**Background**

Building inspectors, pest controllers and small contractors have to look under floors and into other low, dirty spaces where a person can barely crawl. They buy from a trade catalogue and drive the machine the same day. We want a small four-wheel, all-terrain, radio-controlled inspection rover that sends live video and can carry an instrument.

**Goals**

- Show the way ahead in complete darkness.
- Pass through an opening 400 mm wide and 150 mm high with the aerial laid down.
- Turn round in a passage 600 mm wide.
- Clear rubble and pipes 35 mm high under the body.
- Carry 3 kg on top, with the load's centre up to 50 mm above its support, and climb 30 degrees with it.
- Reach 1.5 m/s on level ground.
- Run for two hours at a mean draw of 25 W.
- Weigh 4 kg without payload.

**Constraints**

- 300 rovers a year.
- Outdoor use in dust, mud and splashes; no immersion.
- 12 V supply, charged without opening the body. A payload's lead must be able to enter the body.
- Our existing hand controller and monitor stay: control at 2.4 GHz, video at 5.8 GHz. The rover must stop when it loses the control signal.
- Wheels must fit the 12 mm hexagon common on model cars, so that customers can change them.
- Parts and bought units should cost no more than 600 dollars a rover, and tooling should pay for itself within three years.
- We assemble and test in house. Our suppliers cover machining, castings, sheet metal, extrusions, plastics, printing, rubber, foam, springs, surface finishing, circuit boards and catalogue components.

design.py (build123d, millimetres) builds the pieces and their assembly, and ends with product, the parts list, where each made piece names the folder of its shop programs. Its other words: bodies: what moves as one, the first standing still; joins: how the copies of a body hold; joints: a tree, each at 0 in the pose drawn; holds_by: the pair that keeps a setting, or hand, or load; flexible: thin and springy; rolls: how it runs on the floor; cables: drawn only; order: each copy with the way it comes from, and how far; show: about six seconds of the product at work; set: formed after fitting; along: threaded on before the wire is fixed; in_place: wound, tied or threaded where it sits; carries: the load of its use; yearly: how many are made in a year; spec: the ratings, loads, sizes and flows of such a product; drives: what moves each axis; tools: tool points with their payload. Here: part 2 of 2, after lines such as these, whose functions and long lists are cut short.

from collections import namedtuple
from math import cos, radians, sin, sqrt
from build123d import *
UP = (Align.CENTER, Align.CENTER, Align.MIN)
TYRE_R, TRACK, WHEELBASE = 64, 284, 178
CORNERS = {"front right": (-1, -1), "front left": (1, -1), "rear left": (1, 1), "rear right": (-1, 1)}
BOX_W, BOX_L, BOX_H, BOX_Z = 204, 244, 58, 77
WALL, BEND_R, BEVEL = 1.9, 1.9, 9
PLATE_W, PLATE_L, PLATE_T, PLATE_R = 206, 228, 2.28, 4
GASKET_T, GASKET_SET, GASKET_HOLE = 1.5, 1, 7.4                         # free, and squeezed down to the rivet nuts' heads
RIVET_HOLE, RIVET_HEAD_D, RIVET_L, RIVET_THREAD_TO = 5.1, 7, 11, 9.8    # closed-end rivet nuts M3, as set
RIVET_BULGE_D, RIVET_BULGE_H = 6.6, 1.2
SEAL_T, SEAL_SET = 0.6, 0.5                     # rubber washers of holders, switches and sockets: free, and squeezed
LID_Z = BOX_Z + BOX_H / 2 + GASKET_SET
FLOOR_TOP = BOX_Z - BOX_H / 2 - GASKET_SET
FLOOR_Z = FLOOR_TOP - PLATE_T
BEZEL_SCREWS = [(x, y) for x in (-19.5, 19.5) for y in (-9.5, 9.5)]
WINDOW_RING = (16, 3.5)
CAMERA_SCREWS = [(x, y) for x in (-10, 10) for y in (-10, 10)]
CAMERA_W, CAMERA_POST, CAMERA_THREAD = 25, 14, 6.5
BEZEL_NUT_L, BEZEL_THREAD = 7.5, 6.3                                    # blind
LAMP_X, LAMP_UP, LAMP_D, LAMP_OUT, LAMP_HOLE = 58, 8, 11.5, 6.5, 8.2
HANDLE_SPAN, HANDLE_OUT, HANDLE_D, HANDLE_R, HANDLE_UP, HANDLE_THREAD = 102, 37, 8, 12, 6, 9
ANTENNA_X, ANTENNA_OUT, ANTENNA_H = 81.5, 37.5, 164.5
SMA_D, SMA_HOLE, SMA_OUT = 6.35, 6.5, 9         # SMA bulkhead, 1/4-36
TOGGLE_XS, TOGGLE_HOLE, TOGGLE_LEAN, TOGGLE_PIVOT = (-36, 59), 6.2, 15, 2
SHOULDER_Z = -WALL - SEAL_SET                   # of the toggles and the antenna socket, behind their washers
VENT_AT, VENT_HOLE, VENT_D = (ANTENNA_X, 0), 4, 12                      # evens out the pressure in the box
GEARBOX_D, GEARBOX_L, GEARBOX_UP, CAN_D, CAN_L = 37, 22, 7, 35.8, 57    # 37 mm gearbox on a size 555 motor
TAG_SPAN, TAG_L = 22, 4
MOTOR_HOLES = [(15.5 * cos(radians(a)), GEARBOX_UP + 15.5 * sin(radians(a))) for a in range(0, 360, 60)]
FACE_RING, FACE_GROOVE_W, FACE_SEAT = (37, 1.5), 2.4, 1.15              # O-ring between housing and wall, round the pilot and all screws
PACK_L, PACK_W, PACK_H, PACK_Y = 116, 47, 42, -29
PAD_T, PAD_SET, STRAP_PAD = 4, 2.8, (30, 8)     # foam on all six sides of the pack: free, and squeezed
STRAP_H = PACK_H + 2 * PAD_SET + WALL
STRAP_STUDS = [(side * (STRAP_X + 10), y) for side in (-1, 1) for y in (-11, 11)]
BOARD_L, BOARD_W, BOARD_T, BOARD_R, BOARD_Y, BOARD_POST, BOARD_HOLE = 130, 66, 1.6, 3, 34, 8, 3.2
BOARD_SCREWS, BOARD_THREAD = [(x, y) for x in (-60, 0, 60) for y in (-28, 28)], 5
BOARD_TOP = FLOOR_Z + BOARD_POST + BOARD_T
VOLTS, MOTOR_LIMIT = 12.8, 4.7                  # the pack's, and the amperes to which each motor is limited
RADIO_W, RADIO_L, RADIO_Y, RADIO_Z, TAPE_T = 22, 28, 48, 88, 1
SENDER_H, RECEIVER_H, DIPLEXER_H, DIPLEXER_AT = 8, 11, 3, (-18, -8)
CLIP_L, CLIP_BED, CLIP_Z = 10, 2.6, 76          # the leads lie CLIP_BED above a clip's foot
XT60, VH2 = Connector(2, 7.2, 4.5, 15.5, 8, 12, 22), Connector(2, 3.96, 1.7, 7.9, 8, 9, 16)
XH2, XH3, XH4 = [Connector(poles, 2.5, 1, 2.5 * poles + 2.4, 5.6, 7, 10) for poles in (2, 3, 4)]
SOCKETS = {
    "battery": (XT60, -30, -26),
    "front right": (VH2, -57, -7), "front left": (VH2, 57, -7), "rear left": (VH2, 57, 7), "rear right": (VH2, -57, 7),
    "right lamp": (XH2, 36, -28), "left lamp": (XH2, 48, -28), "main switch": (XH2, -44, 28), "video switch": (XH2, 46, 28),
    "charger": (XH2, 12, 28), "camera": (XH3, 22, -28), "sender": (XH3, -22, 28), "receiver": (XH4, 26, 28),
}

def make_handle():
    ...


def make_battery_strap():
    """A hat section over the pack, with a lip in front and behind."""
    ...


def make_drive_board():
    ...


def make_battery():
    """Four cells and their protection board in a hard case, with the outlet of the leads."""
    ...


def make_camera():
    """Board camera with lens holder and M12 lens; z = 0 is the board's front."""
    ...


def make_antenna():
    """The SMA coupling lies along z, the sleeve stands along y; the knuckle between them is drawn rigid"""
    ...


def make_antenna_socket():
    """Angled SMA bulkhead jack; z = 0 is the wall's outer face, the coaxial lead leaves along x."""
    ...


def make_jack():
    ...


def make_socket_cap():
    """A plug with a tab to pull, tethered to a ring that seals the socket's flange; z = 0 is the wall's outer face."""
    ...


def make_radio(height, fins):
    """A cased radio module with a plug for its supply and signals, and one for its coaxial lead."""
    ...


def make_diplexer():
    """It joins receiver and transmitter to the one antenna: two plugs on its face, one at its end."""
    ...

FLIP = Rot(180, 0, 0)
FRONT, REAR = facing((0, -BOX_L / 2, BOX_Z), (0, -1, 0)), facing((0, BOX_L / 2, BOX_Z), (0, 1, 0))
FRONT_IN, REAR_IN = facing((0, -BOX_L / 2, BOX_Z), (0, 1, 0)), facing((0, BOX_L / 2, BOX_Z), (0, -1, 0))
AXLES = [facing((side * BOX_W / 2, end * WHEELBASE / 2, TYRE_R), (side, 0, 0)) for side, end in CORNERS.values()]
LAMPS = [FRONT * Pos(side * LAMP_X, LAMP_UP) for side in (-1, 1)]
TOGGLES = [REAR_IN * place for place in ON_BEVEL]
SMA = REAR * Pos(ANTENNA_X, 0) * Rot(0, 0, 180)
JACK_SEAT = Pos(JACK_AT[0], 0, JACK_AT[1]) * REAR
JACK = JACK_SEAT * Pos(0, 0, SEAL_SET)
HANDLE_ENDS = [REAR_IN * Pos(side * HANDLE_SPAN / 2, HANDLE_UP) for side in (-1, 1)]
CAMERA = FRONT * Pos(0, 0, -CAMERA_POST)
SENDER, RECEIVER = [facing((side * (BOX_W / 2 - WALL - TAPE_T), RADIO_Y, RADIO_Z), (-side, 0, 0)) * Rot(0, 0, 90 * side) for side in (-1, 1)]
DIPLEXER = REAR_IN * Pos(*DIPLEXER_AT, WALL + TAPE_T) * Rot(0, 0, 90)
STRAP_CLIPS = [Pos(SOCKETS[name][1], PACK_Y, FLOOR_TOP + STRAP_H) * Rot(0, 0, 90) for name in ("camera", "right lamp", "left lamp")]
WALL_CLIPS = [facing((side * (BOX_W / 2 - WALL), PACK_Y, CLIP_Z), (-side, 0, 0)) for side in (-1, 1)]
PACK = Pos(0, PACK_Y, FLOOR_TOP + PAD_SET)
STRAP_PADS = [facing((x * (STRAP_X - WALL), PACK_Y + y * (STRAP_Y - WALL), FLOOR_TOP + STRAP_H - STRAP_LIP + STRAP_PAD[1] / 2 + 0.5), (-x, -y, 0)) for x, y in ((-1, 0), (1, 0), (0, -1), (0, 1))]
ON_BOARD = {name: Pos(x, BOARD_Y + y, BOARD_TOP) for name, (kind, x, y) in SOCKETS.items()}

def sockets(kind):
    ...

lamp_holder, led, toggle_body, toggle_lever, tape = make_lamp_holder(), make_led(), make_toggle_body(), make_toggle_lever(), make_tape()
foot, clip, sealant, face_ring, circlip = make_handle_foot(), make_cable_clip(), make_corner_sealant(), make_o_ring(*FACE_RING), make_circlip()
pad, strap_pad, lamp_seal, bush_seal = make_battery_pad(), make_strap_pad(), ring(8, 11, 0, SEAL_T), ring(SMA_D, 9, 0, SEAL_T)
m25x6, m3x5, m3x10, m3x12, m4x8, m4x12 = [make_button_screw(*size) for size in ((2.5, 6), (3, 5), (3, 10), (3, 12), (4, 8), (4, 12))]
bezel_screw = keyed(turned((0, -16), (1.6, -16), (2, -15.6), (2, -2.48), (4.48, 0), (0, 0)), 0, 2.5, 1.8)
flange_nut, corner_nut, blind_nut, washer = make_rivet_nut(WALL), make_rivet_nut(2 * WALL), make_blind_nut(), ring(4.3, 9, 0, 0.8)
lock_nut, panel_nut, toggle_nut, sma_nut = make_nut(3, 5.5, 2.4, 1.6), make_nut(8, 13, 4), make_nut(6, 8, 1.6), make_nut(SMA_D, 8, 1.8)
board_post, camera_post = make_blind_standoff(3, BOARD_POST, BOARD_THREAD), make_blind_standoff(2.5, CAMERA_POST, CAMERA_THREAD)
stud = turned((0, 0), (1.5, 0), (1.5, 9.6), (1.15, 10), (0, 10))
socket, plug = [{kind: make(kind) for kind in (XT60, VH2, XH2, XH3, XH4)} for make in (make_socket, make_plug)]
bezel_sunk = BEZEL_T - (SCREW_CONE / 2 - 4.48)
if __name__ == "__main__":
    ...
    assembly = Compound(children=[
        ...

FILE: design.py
        *[FRONT * Pos(x, y, bezel_sunk) * bezel_screw for x, y in BEZEL_SCREWS],  # Bezel screw
        *[FRONT_IN * Pos(x, y, WALL) * blind_nut for x, y in BEZEL_SCREWS],  # Bezel nut
        *[FRONT_IN * Pos(x, y) * camera_post for x, y in CAMERA_SCREWS],  # Camera standoff
        CAMERA * make_camera(),  # Camera-1
        *[FRONT_IN * Pos(x, y, CAMERA_POST + 1.6) * m25x6 for x, y in CAMERA_SCREWS],  # Camera screw
        *[place * lamp_holder for place in LAMPS],  # Headlight holder
        *[place * lamp_seal for place in LAMPS],  # Headlight seal
        *[place * Pos(0, 0, -3) * led for place in LAMPS],  # Headlight LED
        *[place * Pos(0, 0, -WALL) * FLIP * panel_nut for place in LAMPS + [JACK_SEAT]],  # Panel nut

        REAR * Pos(0, HANDLE_UP, PLATE_T) * make_handle(),  # Handle-1
        *[place * Pos(0, 0, z) * foot for z in (-PLATE_T, WALL) for place in HANDLE_ENDS],  # Handle foot
        *[place * Pos(0, 0, WALL + PLATE_T) * m4x12 for place in HANDLE_ENDS],  # Handle screw with thread lock
        *[place * toggle_body for place in TOGGLES],  # Toggle switch
        *[place * Location((0, 0, TOGGLE_PIVOT), (TOGGLE_LEAN, 0, 0)) * toggle_lever for place in TOGGLES],  # Toggle lever
        *[place * toggle_nut for place in TOGGLES],  # Toggle nut
        JACK * make_jack(),  # Charging socket-1
        JACK_SEAT * Rot(0, 0, 180) * make_socket_cap(),  # Socket cap-1
        *[place * Pos(0, 0, -WALL - SEAL_T) * bush_seal for place in TOGGLES + [SMA]],  # Bush seal
        SMA * make_antenna_socket(),  # Antenna socket-1
        SMA * sma_nut,  # Antenna nut-1
        REAR * Pos(ANTENNA_X, 0, ANTENNA_OUT) * make_antenna(),  # Antenna-1
        REAR_IN * Pos(*VENT_AT, WALL) * Cylinder(VENT_D / 2, 0.3, align=UP),  # Vent patch-1

        *[Pos(0, PACK_Y, FLOOR_TOP + z) * pad for z in (0, STRAP_H - WALL - PAD_T)],  # Battery pad
        *[place * strap_pad for place in STRAP_PADS],  # Strap pad
        PACK * make_battery(),  # Battery-1
        Pos(0, PACK_Y, FLOOR_TOP) * make_battery_strap(),  # Battery strap-1
        *[Pos(x, PACK_Y + y, FLOOR_Z) * stud for x, y in STRAP_STUDS],  # Strap stud
        *[Pos(x, PACK_Y + y, FLOOR_TOP + WALL) * lock_nut for x, y in STRAP_STUDS],  # Strap nut
        *[Pos(x, BOARD_Y + y, FLOOR_Z) * board_post for x, y in BOARD_SCREWS],  # Board standoff
        Pos(0, BOARD_Y, BOARD_TOP - BOARD_T) * make_drive_board(),  # Drive board-1
        *[Pos(x, BOARD_Y + y, BOARD_TOP) * m3x5 for x, y in BOARD_SCREWS],  # Board screw
        *[place * socket[XT60] for place in sockets(XT60)],  # Battery socket
        *[place * plug[XT60] for place in sockets(XT60)],  # Battery plug
        *[place * socket[VH2] for place in sockets(VH2)],  # Motor socket
        *[place * plug[VH2] for place in sockets(VH2)],  # Motor plug
        *[place * socket[XH2] for place in sockets(XH2)],  # Two-pole socket
        *[place * plug[XH2] for place in sockets(XH2)],  # Two-pole plug
        *[place * socket[XH3] for place in sockets(XH3)],  # Three-pole socket
        *[place * plug[XH3] for place in sockets(XH3)],  # Three-pole plug
        *[place * socket[XH4] for place in sockets(XH4)],  # Four-pole socket
        *[place * plug[XH4] for place in sockets(XH4)],  # Four-pole plug
        *[place * Pos(0, 0, -TAPE_T) * tape for place in (SENDER, RECEIVER, DIPLEXER)],  # Mounting tape
        SENDER * make_radio(SENDER_H, 6),  # Video transmitter-1
        RECEIVER * make_radio(RECEIVER_H, 0),  # Receiver-1
        DIPLEXER * make_diplexer(),  # Diplexer-1
        *[place * clip for place in WALL_CLIPS + STRAP_CLIPS],  # Cable clip
    ])


# ---------------------------------------------------------------- product

def copies(name, *numbers):
    return [f"{name}-{n}" for n in numbers]


def first(name, count):
    return copies(name, *range(1, count + 1))


def put(names, way, travel=40):
    return {"put": names if isinstance(names, list) else [names], "from": list(way), "travel": travel}


def made(folder, material, finish):
    return {"folder": folder, "material": material, "finish": finish}


def stainless(name):
    return {"bought": name, "material": "stainless steel 304", "finish": "stainless steel"}


def thread(male, d, pitch, start, end):
    return {"male": male, "d": d, "pitch": pitch, "from": list(start), "to": list(end)}


def lead(d, colour, *stations):
    """A cable in the box, through (point, direction) stations."""
    return {"d": d, "finish": f"{colour} rubber", "through": [["chassis", [round(v, 2) for v in Vector(at)], [round(v, 2) for v in Vector(way)]] for at, way in stations]}


def at(place, x, y, z):
    return (place * Pos(x, y, z)).position


def plug_top(name, pole=0):
    kind = SOCKETS[name][0]
    return at(ON_BOARD[name], pole * kind.pitch / 2, 0, kind.plug_top), (0, 0, -1)


TOP, BELOW, AHEAD, BEHIND = (0, 0, 1), (0, 0, -1), (0, -1, 0), (0, 1, 0)
POLES = ((1, "red"), (-1, "black"))
OVER_STRAP = FLOOR_TOP + STRAP_H + CLIP_BED


def motor_leads(name, axle):
    side, end = CORNERS[name]
    leads = []
    for pole, colour in POLES:
        tag = at(axle, 0, GEARBOX_UP + pole * TAG_SPAN / 2, -WALL - GEARBOX_L - CAN_L - TAG_L), (-side, 0, 0)
        way = [((side * 8.5, end * 80.4, tag[0].Z), (0, -end, 0))]
        if end < 0:
            way += [((side * 22, -64, 71 + 5 * pole), (side, 0, -0.3 * pole)), ((side * 46, -64, 71 + 1.1 * pole), (side, 0, 0)), ((side * 72, -64, 71 + 1.1 * pole), (side, 0, 0)),
                    *[((side * (BOX_W / 2 - WALL - CLIP_BED), PACK_Y + y, CLIP_Z + 1.1 * pole), (0, 1, 0)) for y in (-CLIP_L / 2, CLIP_L / 2)],
                    ((side * 70 + pole, 18 + 1.5 * side * pole, 86 + 0.6 * pole), (-side, 0.8, 0))]
        else:
            way += [((side * 6, 64, 77 + 6 * pole), (0, -1, 0.4 - 0.4 * pole)), ((side * 19, 47, 82 + 1.5 * pole), (side, -0.3, 0)), ((side * 45 + pole, 43 + (side - 1) * pole, 82 + 1.5 * pole), (side, -0.1, 0))]
        leads.append(lead(2, colour, tag, *way, plug_top(name, pole)))
    return leads


def lamp_leads(name, place, side):
    x = SOCKETS[name][1]
    over = [((-44, -76, 103), (1, 0.6, 0)), ((20, -66, 104), (1, 0.3, 0))] if side < 0 else []
    return [lead(1.2, colour, (at(place, 1.25 * pole, 0, -7), (0, 1, 0)), ((side * LAMP_X + pole, -108, 85.3), (0, 1, 0.2)), ((side * 56 + pole, -92, 95), (0, 1, 0.5)),
                 *[((a, b - pole, c), way) for (a, b, c), way in over], ((x + pole, -48, OVER_STRAP), (0, 1, 0)), ((x + pole, -6, OVER_STRAP), (0, 1, 0)), ((x + pole, 6, 86), (0, 0, -1)), plug_top(name, pole))
            for pole, colour in POLES]


def toggle_leads(name, place):
    x = SOCKETS[name][1]
    return [lead(1.4, colour, (at(place, 0, -2.35 - 2.35 * pole, SHOULDER_Z - 14.5), (0, -1, 0.1)), ((x + pole, 76, 94 + pole), (0, -1, 0)), ((x + pole, 62, 80), (0, 0, -1)), plug_top(name, pole))
            for pole, colour in ((1, "red"), (-1, "yellow"))]


def radio_leads(name, place, side, height, port):
    """The flat lead to the board, and the coaxial one, which passes over a rear motor and down behind it."""
    inward, (end, down), socket = (-side, 0, 0), plug_top(name), at(DIPLEXER, 0, port, DIPLEXER_H + 2)
    return [lead(1.4, "grey", (at(place, 0, -10, height + 4), inward), ((side * 50, RADIO_Y - 6, 90), (-side, 0.2, 0)), ((end.X, end.Y, 76), down), (end, down)),
            lead(1.2, "black", (at(place, 0, 10, height + 4), inward), ((side * 40, 66, 100), (-side, 0.3, 0)), ((socket.X + 3, 92, 97), (0, 1, -0.3)),
                 ((socket.X + 1, 107, 78), BELOW), (socket, BEHIND))]


def past_lever(way, along_bush):
    """Two moves on the rear bevel: along a toggle's bush, then along its leaning lever."""
    return [[0, way * length * sin(radians(angle)), way * length * cos(radians(angle))] for length, angle in ((along_bush, 45), (20, 45 - TOGGLE_LEAN))]


def wall_nuts(wall):
    """The flange nuts of a wall, below and above."""
    return [[f"Flange nut-{start + k}" for k, owner in enumerate(NUT_WALLS) if owner == wall] for start in (1, 1 + len(NUT_WALLS))]


def wall_steps(wall):
    lower, upper = wall_nuts(wall)
    return [{"put": [wall]}, put(lower, BELOW, 15), put(upper, TOP, 15)]


def bearing(n):
    return [f"Bearing outer ring-{n}", f"Bearing inner ring-{n}"]


def drive_steps(n, side, end):
    """The motor is lowered into the frame, moved along to its corner and pushed through the wall. The bearings are pressed on to the hub
    on the bench and slide into the housing; the hub is turned until its D-bore drops on to the shaft."""
    out, inward = (side, 0, 0), (-side, 0, 0)
    return [{"put": [f"Gearmotor-{n}", f"Gearmotor shaft-{n}"], "path": [[-side * 23, 0, 0], [0, -end * 45, 0], [-side * 14, 0, 0], [0, 0, 70]]},
            {"group": f"housing {n}", "steps": [
                {"put": [f"Bearing housing-{n}"]}, put(f"Shaft seal-{n}", out), put(f"Housing O-ring-{n}", inward),
                {"group": f"hub {n}", "steps": [{"put": [f"Hub-{n}"]}, put(bearing(2 * n - 1), inward), put(bearing(2 * n), out)]}, put(f"@hub {n}", out), put(f"Circlip-{n}", out)]},
            put(f"@housing {n}", out), put(copies("Motor screw with thread lock", *range(4 * n - 3, 4 * n + 1)), out)]


def wheel_steps(n, side):
    out = (side, 0, 0)
    return [{"group": f"tyre {n}", "steps": [{"put": [f"Tyre-{n}"]}, put(f"Tyre insert-{n}", out, 70), put(f"Rim-{n}", out, 70)]},
            put(f"@tyre {n}", out, 70), put(f"Washer-{n}", out), put(f"Wheel screw with thread lock-{n}", out)]


WALLS = ["Front wall-1", "Rear wall-1", "Side wall-1", "Side wall-2"]
NUT_WALLS = [*WALLS[:2], *[WALLS[2]] * 3, *[WALLS[3]] * 3]
CORNER_WALLS = [(WALLS[end > 0], WALLS[2 + (side > 0)]) for side, end in CORNERS.values()]
CONNECTORS = {"Battery": (XT60, "XT60 connector, 30 A", "yellow"), "Motor": (VH2, "JST VH connector, 2 poles, 10 A", "white"), "Two-pole": (XH2, "JST XH connector, 2 poles, 3 A", "white"),
              "Three-pole": (XH3, "JST XH connector, 3 poles, 3 A", "white"), "Four-pole": (XH4, "JST XH connector, 4 poles, 3 A", "white")}
ALL_SOCKETS, ALL_PLUGS = [[copy for name, (kind, *_) in CONNECTORS.items() for copy in first(f"{name} {half}", len(sockets(kind)))] for half in ("socket", "plug")]
GEARMOTOR = "37 mm DC gear motor 12 V, size 555, 30:1, 265 rpm, rated 1 N m 3.5 A, 0.9 ohm, with self-resetting thermal cut-out and EMI suppression"
TOGGLE = "miniature toggle switch, on-off, sealed, 3 A 28 V"
SWITCHES = ("main switch", "video switch")
BLACK, YELLOW = "#2b282c anodised aluminium", "#e6bd22 anodised aluminium"
WHEEL_PIECES = ("Gearmotor shaft", "Hub", "Rim", "Tyre insert", "Tyre", "Washer", "Wheel screw with thread lock")

product = {
    "name": "Four-wheel all-terrain inspection rover",
    "yearly": 300,
    "pieces": {
        "Floor": made("floor", "aluminium 5052-H32", BLACK),
        "Lid": made("lid", "aluminium 5052-H32", YELLOW),
        "Side wall": made("side_wall", "aluminium 5052-H32", BLACK),
        "Front wall": made("front_wall", "aluminium 5052-H32", BLACK),
        "Rear wall": made("rear_wall", "aluminium 5052-H32", BLACK),
        "Gasket": made("gasket", "foam", "black foam"),
        "Bezel": made("bezel", "aluminium 6061-T6", YELLOW),
        "Window": made("window", "acrylic", "clear"),
        "Handle": {**made("handle", "aluminium 6061-T4", BLACK), "threads": [thread(False, 4, 0.7, (side * HANDLE_SPAN / 2, 0, 0), (side * HANDLE_SPAN / 2, 0, HANDLE_THREAD)) for side in (-1, 1)]},
        "Handle foot": made("handle_foot", "aluminium 5052-H32", BLACK),
        "Battery strap": made("battery_strap", "aluminium 5052-H32", "aluminium"),
        "Battery pad": made("battery_pad", "foam", "dark grey foam"),
        "Strap pad": made("strap_pad", "foam", "dark grey foam"),
        "Drive board": made("drive_board", "FR4", "green plastic"),
        "Bearing housing": made("bearing_housing", "aluminium 6061-T6", BLACK),
        "Hub": made("hub", "stainless steel 303", "stainless steel"),
        "Rim": made("rim", "PA6-GF30", "#141414 plastic"),
        "Tyre": made("tyre", "rubber NR", "black rubber"),
        "Tyre insert": made("tyre_insert", "foam", "grey foam"),
        "Gearmotor": {"bought": GEARMOTOR, "material": "steel", "finish": "zinc steel", "grams": 300, "threads": [thread(False, 3, 0.5, (x, y, 0), (x, y, -5)) for x, y in MOTOR_HOLES]},
        "Gearmotor shaft": {"bought": GEARMOTOR, "material": "steel", "finish": "steel", "grams": 10},
        "Shaft seal": {"bought": "shaft lip seal 6 x 12 x 2", "material": "rubber NBR", "finish": "black rubber", "grams": 0.3},
        **{f"Bearing {half} ring": {**stainless("BEARING 6802"), "material": "stainless steel 420"} for half in ("outer", "inner")},
        "Circlip": {**stainless("internal circlip JV 24 x 1.2, with inverted lugs, for the groove of DIN 472"), "material": "stainless spring steel 301", "flexible": True},
        "Battery": {"bought": f"LiFePO4 battery pack {VOLTS} V 4 Ah in an ABS case, 25 A, with protection board (short circuit, low and high voltage, balancing) and thermistor",
                    "finish": "#2456a8 plastic", "grams": 520},
        "Camera": {"bought": f"colour and near-infrared board camera {CAMERA_W} x {CAMERA_W}, 700 lines, M12 lens, 12 V 1.2 W", "finish": "black plastic", "grams": 13},
        "Video transmitter": {"bought": "5.8 GHz video transmitter, 12 V 2.5 W, with heat sink", "finish": "#b02020 paint", "grams": 14},
        "Receiver": {"bought": "2.4 GHz radio control receiver with failsafe, 5 V 0.2 W", "finish": "black plastic", "grams": 9},
        "Mounting tape": {"bought": "double-sided heat-conducting acrylic foam tape 20 x 26 x 1", "material": "foam", "finish": "grey foam", "grams": 0.4},
        "Antenna": {"bought": "hinged whip antenna 2.4 and 5.8 GHz, 5 dBi, SMA", "finish": "black plastic", "grams": 22, "threads": [thread(False, SMA_D, 0.706, (0, 0, 4 - ANTENNA_OUT), (0, 0, SMA_OUT - ANTENNA_OUT))]},
        "Diplexer": {"bought": "diplexer 2.4 and 5.8 GHz", "finish": "nickel", "grams": 5},
        "Antenna socket": {"bought": "angled SMA bulkhead jack, gold plated", "finish": "gold", "grams": 5, "threads": [thread(True, SMA_D, 0.706, (0, 0, SHOULDER_Z), (0, 0, SMA_OUT))]},
        "Antenna nut": {"bought": "SMA panel nut 1/4-36, gold plated", "finish": "gold", "grams": 0.4, "threads": [thread(False, SMA_D, 0.706, (0, 0, 0), (0, 0, 1.8))]},
        "Toggle switch": {"bought": TOGGLE, "finish": "chrome", "grams": 4, "threads": [thread(True, 6, 0.75, (0, 0, SHOULDER_Z), (0, 0, 3.5))]},
        "Toggle lever": {"bought": TOGGLE, "finish": "chrome", "grams": 0.6},
        "Toggle nut": {"bought": "switch panel nut M6x0.75", "finish": "chrome", "grams": 0.4, "threads": [thread(False, 6, 0.75, (0, 0, 0), (0, 0, 1.6))]},
        "Charging socket": {"bought": "JACK 5.5x2.1"},
        "Headlight holder": {"bought": "chromed reflector bezel M8x1 for a 5 mm lamp", "finish": "chrome", "grams": 5, "threads": [thread(True, 8, 1, (0, 0, 0), (0, 0, -9))]},
        "Headlight LED": {"bought": "LED 5", "finish": "clear"},
        "Grommet": {"bought": "rubber membrane grommet, 19 mm hole, 14 mm bore", "material": "rubber EPDM", "finish": "black rubber", "grams": 2.5},
        "Window O-ring": {"bought": "ORING {}x{}".format(*WINDOW_RING)},
        "Housing O-ring": {"bought": "ORING {}x{}".format(*FACE_RING)},
        "Socket cap": {"bought": "rubber dust cap with tab and tether ring, for a 5.5 mm barrel socket", "material": "rubber EPDM", "finish": "black rubber", "grams": 0.5},
        "Headlight seal": {"bought": f"rubber sealing washer 8 x 11 x {SEAL_T}", "material": "rubber EPDM", "finish": "black rubber"},
        "Bush seal": {"bought": f"rubber sealing washer 1/4 inch x 9 x {SEAL_T}", "material": "rubber EPDM", "finish": "black rubber"},
        "Vent patch": {"bought": "vent membrane 12 mm, on a self-adhesive polyester carrier", "material": "PET", "finish": "white plastic", "grams": 0.1},
        "Corner sealant": {"bought": "neutral-cure silicone sealant, black", "material": "silicone", "finish": "black rubber", "grams": 1.8},
        "Cable clip": {"bought": "self-adhesive cable clip, 10 x 10, for 3 to 4 mm", "material": "PA6", "finish": "white plastic", "grams": 0.3},
        **{f"{name} {half}": {"bought": f"{sold}, {half}", "finish": f"{colour} plastic", "grams": 3.5 if kind == XT60 else 0.5}
           for name, (kind, sold, colour) in CONNECTORS.items() for half in ("socket", "plug")},
        # The screws that aren't set in thread lock have a nylon locking patch
        "Plate screw": stainless("ISO7380 M3x12"),
        "Board screw": stainless("ISO7380 M3x5"),
        "Camera screw": stainless("ISO7380 M2.5x6"),
        "Motor screw with thread lock": stainless("ISO7380 M3x10 sealing screw, with an O-ring under its head"),
        "Wheel screw with thread lock": stainless("ISO7380 M4x12"),
        "Handle screw with thread lock": stainless("ISO7380 M4x12"),
        "Bezel screw": stainless("ISO10642 M4x16"),
        "Payload screw": stainless("ISO7380 M4x8"),
        "Washer": stainless("ISO7089 M4"),
        "Panel nut": stainless("ISO4035 M8x1"),
        "Strap nut": stainless("ISO10511 M3"),
        "Strap stud": stainless("STUD M3x10"),
        **{name: {**stainless(f"closed-end rivet nut M3, knurled, flat head {RIVET_HEAD_D} x {GASKET_SET}, grip {grips}"), "set": True,
                  "threads": [thread(False, 3, 0.5, (0, 0, -grip - RIVET_BULGE_H), (0, 0, -RIVET_THREAD_TO))]}
           for name, grip, grips in (("Flange nut", WALL, "0.5 to 2"), ("Corner nut", 2 * WALL, "2 to 4"))},
        **{name: {**stainless("blind self-clinching nut M4"), "threads": [thread(False, 4, 0.7, (0, 0, -0.9), (0, 0, BEZEL_THREAD))]} for name in ("Bezel nut", "Payload nut")},
        "Board standoff": {**stainless(f"blind self-clinching standoff M3x{BOARD_POST}"), "threads": [thread(False, 3, 0.5, (0, 0, BOARD_POST), (0, 0, BOARD_POST - BOARD_THREAD))]},
        "Camera standoff": {**stainless(f"blind self-clinching standoff M2.5x{CAMERA_POST}"), "threads": [thread(False, 2.5, 0.45, (0, 0, CAMERA_POST), (0, 0, CAMERA_POST - CAMERA_THREAD))]},
    },
    "bodies": {"chassis": ["Floor-1"],
               **{f"{name} wheel": [f"{piece}-{n}" for piece in WHEEL_PIECES] + copies("Bearing inner ring", 2 * n - 1, 2 * n) for n, name in enumerate(CORNERS, 1)},
               **{f"{name} lever": [f"Toggle lever-{n}"] for n, name in enumerate(SWITCHES, 1)}},
    "joins": [
        *[[nut, wall, "stake"] for wall in WALLS for row in wall_nuts(wall) for nut in row],
        *[[f"Corner nut-{n}", wall, "stake"] for n, walls in enumerate(2 * CORNER_WALLS, 1) for wall in walls],
        *[[copy, "Front wall-1", "press"] for copy in first("Bezel nut", 4) + first("Camera standoff", 4)],
        *[[copy, "Floor-1", "press"] for copy in first("Strap stud", 4) + first("Board standoff", 6)],
        *[[copy, "Lid-1", "press"] for copy in first("Payload nut", 4)],
        *[join for n in range(1, 5) for join in ([f"Bearing inner ring-{2 * n - 1}", f"Hub-{n}", "press"], [f"Bearing inner ring-{2 * n}", f"Hub-{n}", "press"],
                                                 [f"Circlip-{n}", f"Bearing housing-{n}", "snap"], [f"Shaft seal-{n}", f"Bearing housing-{n}", "press"], [f"Tyre-{n}", f"Rim-{n}", "glue"])],
        *[[f"Headlight LED-{n}", f"Headlight holder-{n}", "glue"] for n in (1, 2)],
        *[[copy, "Drive board-1", "solder"] for copy in ALL_SOCKETS],
        *[[a, b, "press"] for a, b in zip(ALL_PLUGS, ALL_SOCKETS)],     # plugs hold by their contacts and latches, and pull out by hand
        *[[f"Mounting tape-{n}", other, "glue"] for n, pair in enumerate((("Side wall-1", "Video transmitter-1"), ("Side wall-2", "Receiver-1"), ("Rear wall-1", "Diplexer-1")), 1) for other in pair],
        ["Vent patch-1", "Rear wall-1", "glue"], ["Battery pad-1", "Floor-1", "glue"], ["Gasket-1", "Floor-1", "glue"], ["Gasket-2", "Lid-1", "glue"],
        *[[copy, "Battery strap-1", "glue"] for copy in ["Battery pad-2", *first("Strap pad", 4)]],
        *[[f"Cable clip-{n}", base, "glue"] for n, base in enumerate(["Side wall-1", "Side wall-2", *["Battery strap-1"] * 3], 1)],
        *[[f"Corner sealant-{n}", wall, "glue"] for n, walls in enumerate(CORNER_WALLS, 1) for wall in walls],
        ["Socket cap-1", "Charging socket-1", "press"],
        ["Grommet-1", "Lid-1", "snap"],
    ],
    "joints": [{"name": name, "type": "hinge", "on": "chassis", "moves": f"{name} wheel", "at": [side * TRACK / 2, end * WHEELBASE / 2, TYRE_R], "axis": [1, 0, 0]}
               for name, (side, end) in CORNERS.items()]
    + [{"name": name, "type": "hinge", "on": "chassis", "moves": f"{name} lever", "at": list(at(place, 0, 0, TOGGLE_PIVOT)), "axis": [-1, 0, 0], "range": [0, 2 * TOGGLE_LEAN],
        "holds_by": [f"Toggle switch-{n}", f"Toggle lever-{n}"]} for n, (name, place) in enumerate(zip(SWITCHES, TOGGLES), 1)],
    # A gearmotor gives 0.32 N m for each ampere over 0.3: "rated" at 3.5 A, "peak" at the current limit. On the level it runs at 250 rpm, which is 1.67 m/s.
    # With the payload a turn on the spot asks 0.8 N m of each wheel, and a slope of 30 degrees 0.6 on average, up to 1.0 of the lower pair.
    # There is no brake; on that slope, loaded, the shorted motors let it creep at about 0.1 m/s.
    "drives": [{"joint": name, "by": [f"Gearmotor-{n}", f"Gearmotor shaft-{n}"], "rated": 1.0, "peak": 1.4, "speed": 1500} for n, name in enumerate(CORNERS, 1)],
    "rolls": {"along": [0, -1, 0], "wheels": [[name, f"Tyre-{n}"] for n, name in enumerate(CORNERS, 1)]},
    "tools": [{"on": "Lid-1", "at": [0, 0, LID_Z + PLATE_T], "payload_kg": 3}],
    "carries": [{"on": ["Lid-1"], "newtons": 30}],
    # Rails
    #   12 V, 20 A: battery, XT60 plug, 20 A blade fuse, power MOSFET. The right-hand toggle works its gate, and so cuts the drives.
    #   All loads together draw 19.2 A at most, so the fuse opens only on a fault. The pack cuts itself off when it is empty or its leads are shorted.
    #   Braking feeds the rail. If the pack then refuses charge, a 15 V suppressor holds the rail under the gates' 20 V,
    #   until the controller, which reads the rail through its divider, stops feeding back above 16 V.
    #   12 V video, 0.5 A: resettable fuse, left-hand toggle; LC filter for camera and transmitter, a resistor for each headlight. The board still lacks a socket for a payload.
    #   5 V, 0.1 A: regulator on the drive board, for controller and receiver.
    #   Charging, 1 A from an outside 14.6 V LiFePO4 charger: barrel socket, resettable fuse, to the battery ahead of the MOSFET.
    # Loads and inputs; the rover has no stop button and no encoders
    #   Motors: an H-bridge of 50 A MOSFETs for each side; each motor has its own shunt and amplifier, and a 0.75 mm2 pair with a VH plug. The controller reads
    #   all four currents at every pulse, and chops a side when either of its motors passes 4.7 A, in a stall as in reversing. A jammed motor then takes 20 W,
    #   against 11 W at "rated", until the controller eases it after two seconds; the motor's own thermal cut-out is the last resort.
    #   Receiver: a flat cable of four cores (5 V, ground, throttle, steering) to the controller. Its program, which mixes the two, limits the currents,
    #   and shorts the motors 0.3 s after the last pulse, is no part of this design
    #   Camera and transmitter: three cores each (12 V, ground, video), joined on the board. Coaxial leads run from both radios through the diplexer to the antenna.
    "cables": [
        *[lead(3, colour, (at(PACK, 12 - PACK_L / 2, PACK_W / 2 + 3.5 - 1.7 * pole, PACK_H - 4), (1, 0.7 - 0.1 * pole, 0.3 + 0.1 * pole)), plug_top("battery", pole)) for pole, colour in POLES],
        *[cable for name, axle in zip(CORNERS, AXLES) for cable in motor_leads(name, axle)],
        *lamp_leads("right lamp", LAMPS[0], -1), *lamp_leads("left lamp", LAMPS[1], 1),
        *toggle_leads("main switch", TOGGLES[0]), *toggle_leads("video switch", TOGGLES[1]),
        *[lead(1.6, colour, (at(JACK, -3 * pole, 0, -13), AHEAD), ((1.2 * pole, 90, 72), AHEAD), ((11 + 1.2 * pole, 70, 74), (0.3, -1, 0)), plug_top("charger", pole)) for pole, colour in POLES],
        lead(3, "grey", (at(CAMERA, 0, -9, -6.6), BEHIND), ((2, -80, 84), (0.2, 0.6, 1)), ((22, -50, OVER_STRAP), BEHIND), ((22, -8, OVER_STRAP), BEHIND), ((22, 6, 85), BELOW), plug_top("camera")),
        *radio_leads("sender", SENDER, -1, SENDER_H, 0), *radio_leads("receiver", RECEIVER, 1, RECEIVER_H, -8),
        lead(1.8, "black", (at(DIPLEXER, 0, RADIO_L / 2 + 2, DIPLEXER_H / 2), (-1, 0, 0)), ((-52, 115.5, 71), (-1, 0, 0.25)), (at(SMA, 10, 0, SHOULDER_Z - 5), (-1, 0, 0))),
    ],
    "order": [
        {"put": ["Floor-1"]}, put(first("Strap stud", 4) + first("Board standoff", 6), BELOW, 15), put("Gasket-1", TOP),
        {"group": "frame", "steps": [
            *wall_steps("Side wall-1"),
            {"group": "front", "steps": [
                *wall_steps("Front wall-1"), put(first("Camera standoff", 4), AHEAD), put(first("Bezel nut", 4), BEHIND),
                {"group": "bezel", "steps": [{"put": ["Bezel-1"]}, put("Window-1", BEHIND), put("Window O-ring-1", BEHIND)]},
                put("@bezel", AHEAD), put(first("Bezel screw", 4), AHEAD),
                put(first("Headlight seal", 2), AHEAD), put(first("Headlight holder", 2), AHEAD), put(first("Panel nut", 2), BEHIND), put(first("Headlight LED", 2), BEHIND)]},
            {"group": "rear", "steps": [
                *wall_steps("Rear wall-1"), put(copies("Handle foot", 1, 2), BEHIND), put("Handle-1", BEHIND), put(copies("Handle foot", 3, 4), AHEAD),
                put(first("Handle screw with thread lock", 2), AHEAD), put(first("Bush seal", 2), (0, -1, -1), 15), put("Bush seal-3", AHEAD),
                *[{"put": [f"Toggle switch-{n}", f"Toggle lever-{n}"], "path": past_lever(-1, 6)} for n in (1, 2)], {"put": first("Toggle nut", 2), "path": past_lever(1, 4)},
                {"group": "charging socket", "steps": [{"put": ["Charging socket-1"]}, {"put": ["Socket cap-1"], "in_place": "threaded"}]},
                put("@charging socket", BEHIND), put("Panel nut-3", AHEAD), put("Antenna socket-1", AHEAD), put("Antenna nut-1", BEHIND),
                put(["Vent patch-1", "Mounting tape-3"], AHEAD), put("Diplexer-1", AHEAD)]},
            {"group": "left side", "steps": wall_steps("Side wall-2")},
            put("@front", AHEAD, 50), put("@rear", BEHIND, 50), put("@left side", (1, 0, 0)),
            put(first("Corner nut", 4), BELOW, 15), put(copies("Corner nut", 5, 6, 7, 8), TOP, 15),
            {"put": first("Corner sealant", 4), "in_place": "poured"},  # gunned in while the frame is empty, and open above and below
            *[step for n, corner in enumerate(CORNERS.values(), 1) for step in drive_steps(n, *corner)],
            put("Camera-1", BEHIND), put(first("Camera screw", 4), BEHIND),
            put(["Mounting tape-1", "Cable clip-1"], (1, 0, 0)), put(["Mounting tape-2", "Cable clip-2"], (-1, 0, 0)), put("Video transmitter-1", (1, 0, 0)), put("Receiver-1", (-1, 0, 0))]},
        put("@frame", TOP, 70), put(first("Plate screw", 12), BELOW),
        {"group": "board", "steps": [{"put": ["Drive board-1"]}, put(ALL_SOCKETS, TOP)]},
        put("@board", TOP, 70), put(first("Board screw", 6), TOP, 70),
        put("Battery pad-1", TOP, 70), put("Battery-1", TOP, 70),
        {"group": "strap", "steps": [{"put": ["Battery strap-1"]}, put("Battery pad-2", BELOW, 60),
                                     *[put(f"Strap pad-{n}", Plane(place).z_dir, 10) for n, place in enumerate(STRAP_PADS, 1)]]},
        put("@strap", TOP, 70), put(first("Strap nut", 4), TOP, 70),
        put(copies("Cable clip", 3, 4, 5), TOP), put(ALL_PLUGS, TOP, 70),
        *[step for n, (side, end) in enumerate(CORNERS.values(), 1) for step in wheel_steps(n, side)],
        {"group": "lid", "steps": [{"put": ["Lid-1"]}, put(first("Payload nut", 4), BELOW, 15), put(first("Payload screw", 4), TOP), put("Gasket-2", BELOW), put("Grommet-1", TOP, 15)]},
        put("@lid", TOP), put(copies("Plate screw", *range(13, 25)), TOP), put("Antenna-1", BEHIND),
    ],
    "show": [{"move": dict.fromkeys(SWITCHES, 2 * TOGGLE_LEAN), "seconds": 0.4}, {"light": True, "seconds": 0.4},
             {"move": {"roll": 450}, "seconds": 2.4}, {"move": {"roll": -200}, "seconds": 2}, {"move": {"roll": 0}, "seconds": 1}],
    "spec": {"grams": 4000, "volts": 12, "watts": 25, "run_hours": 2, "use": "outdoor"},
}
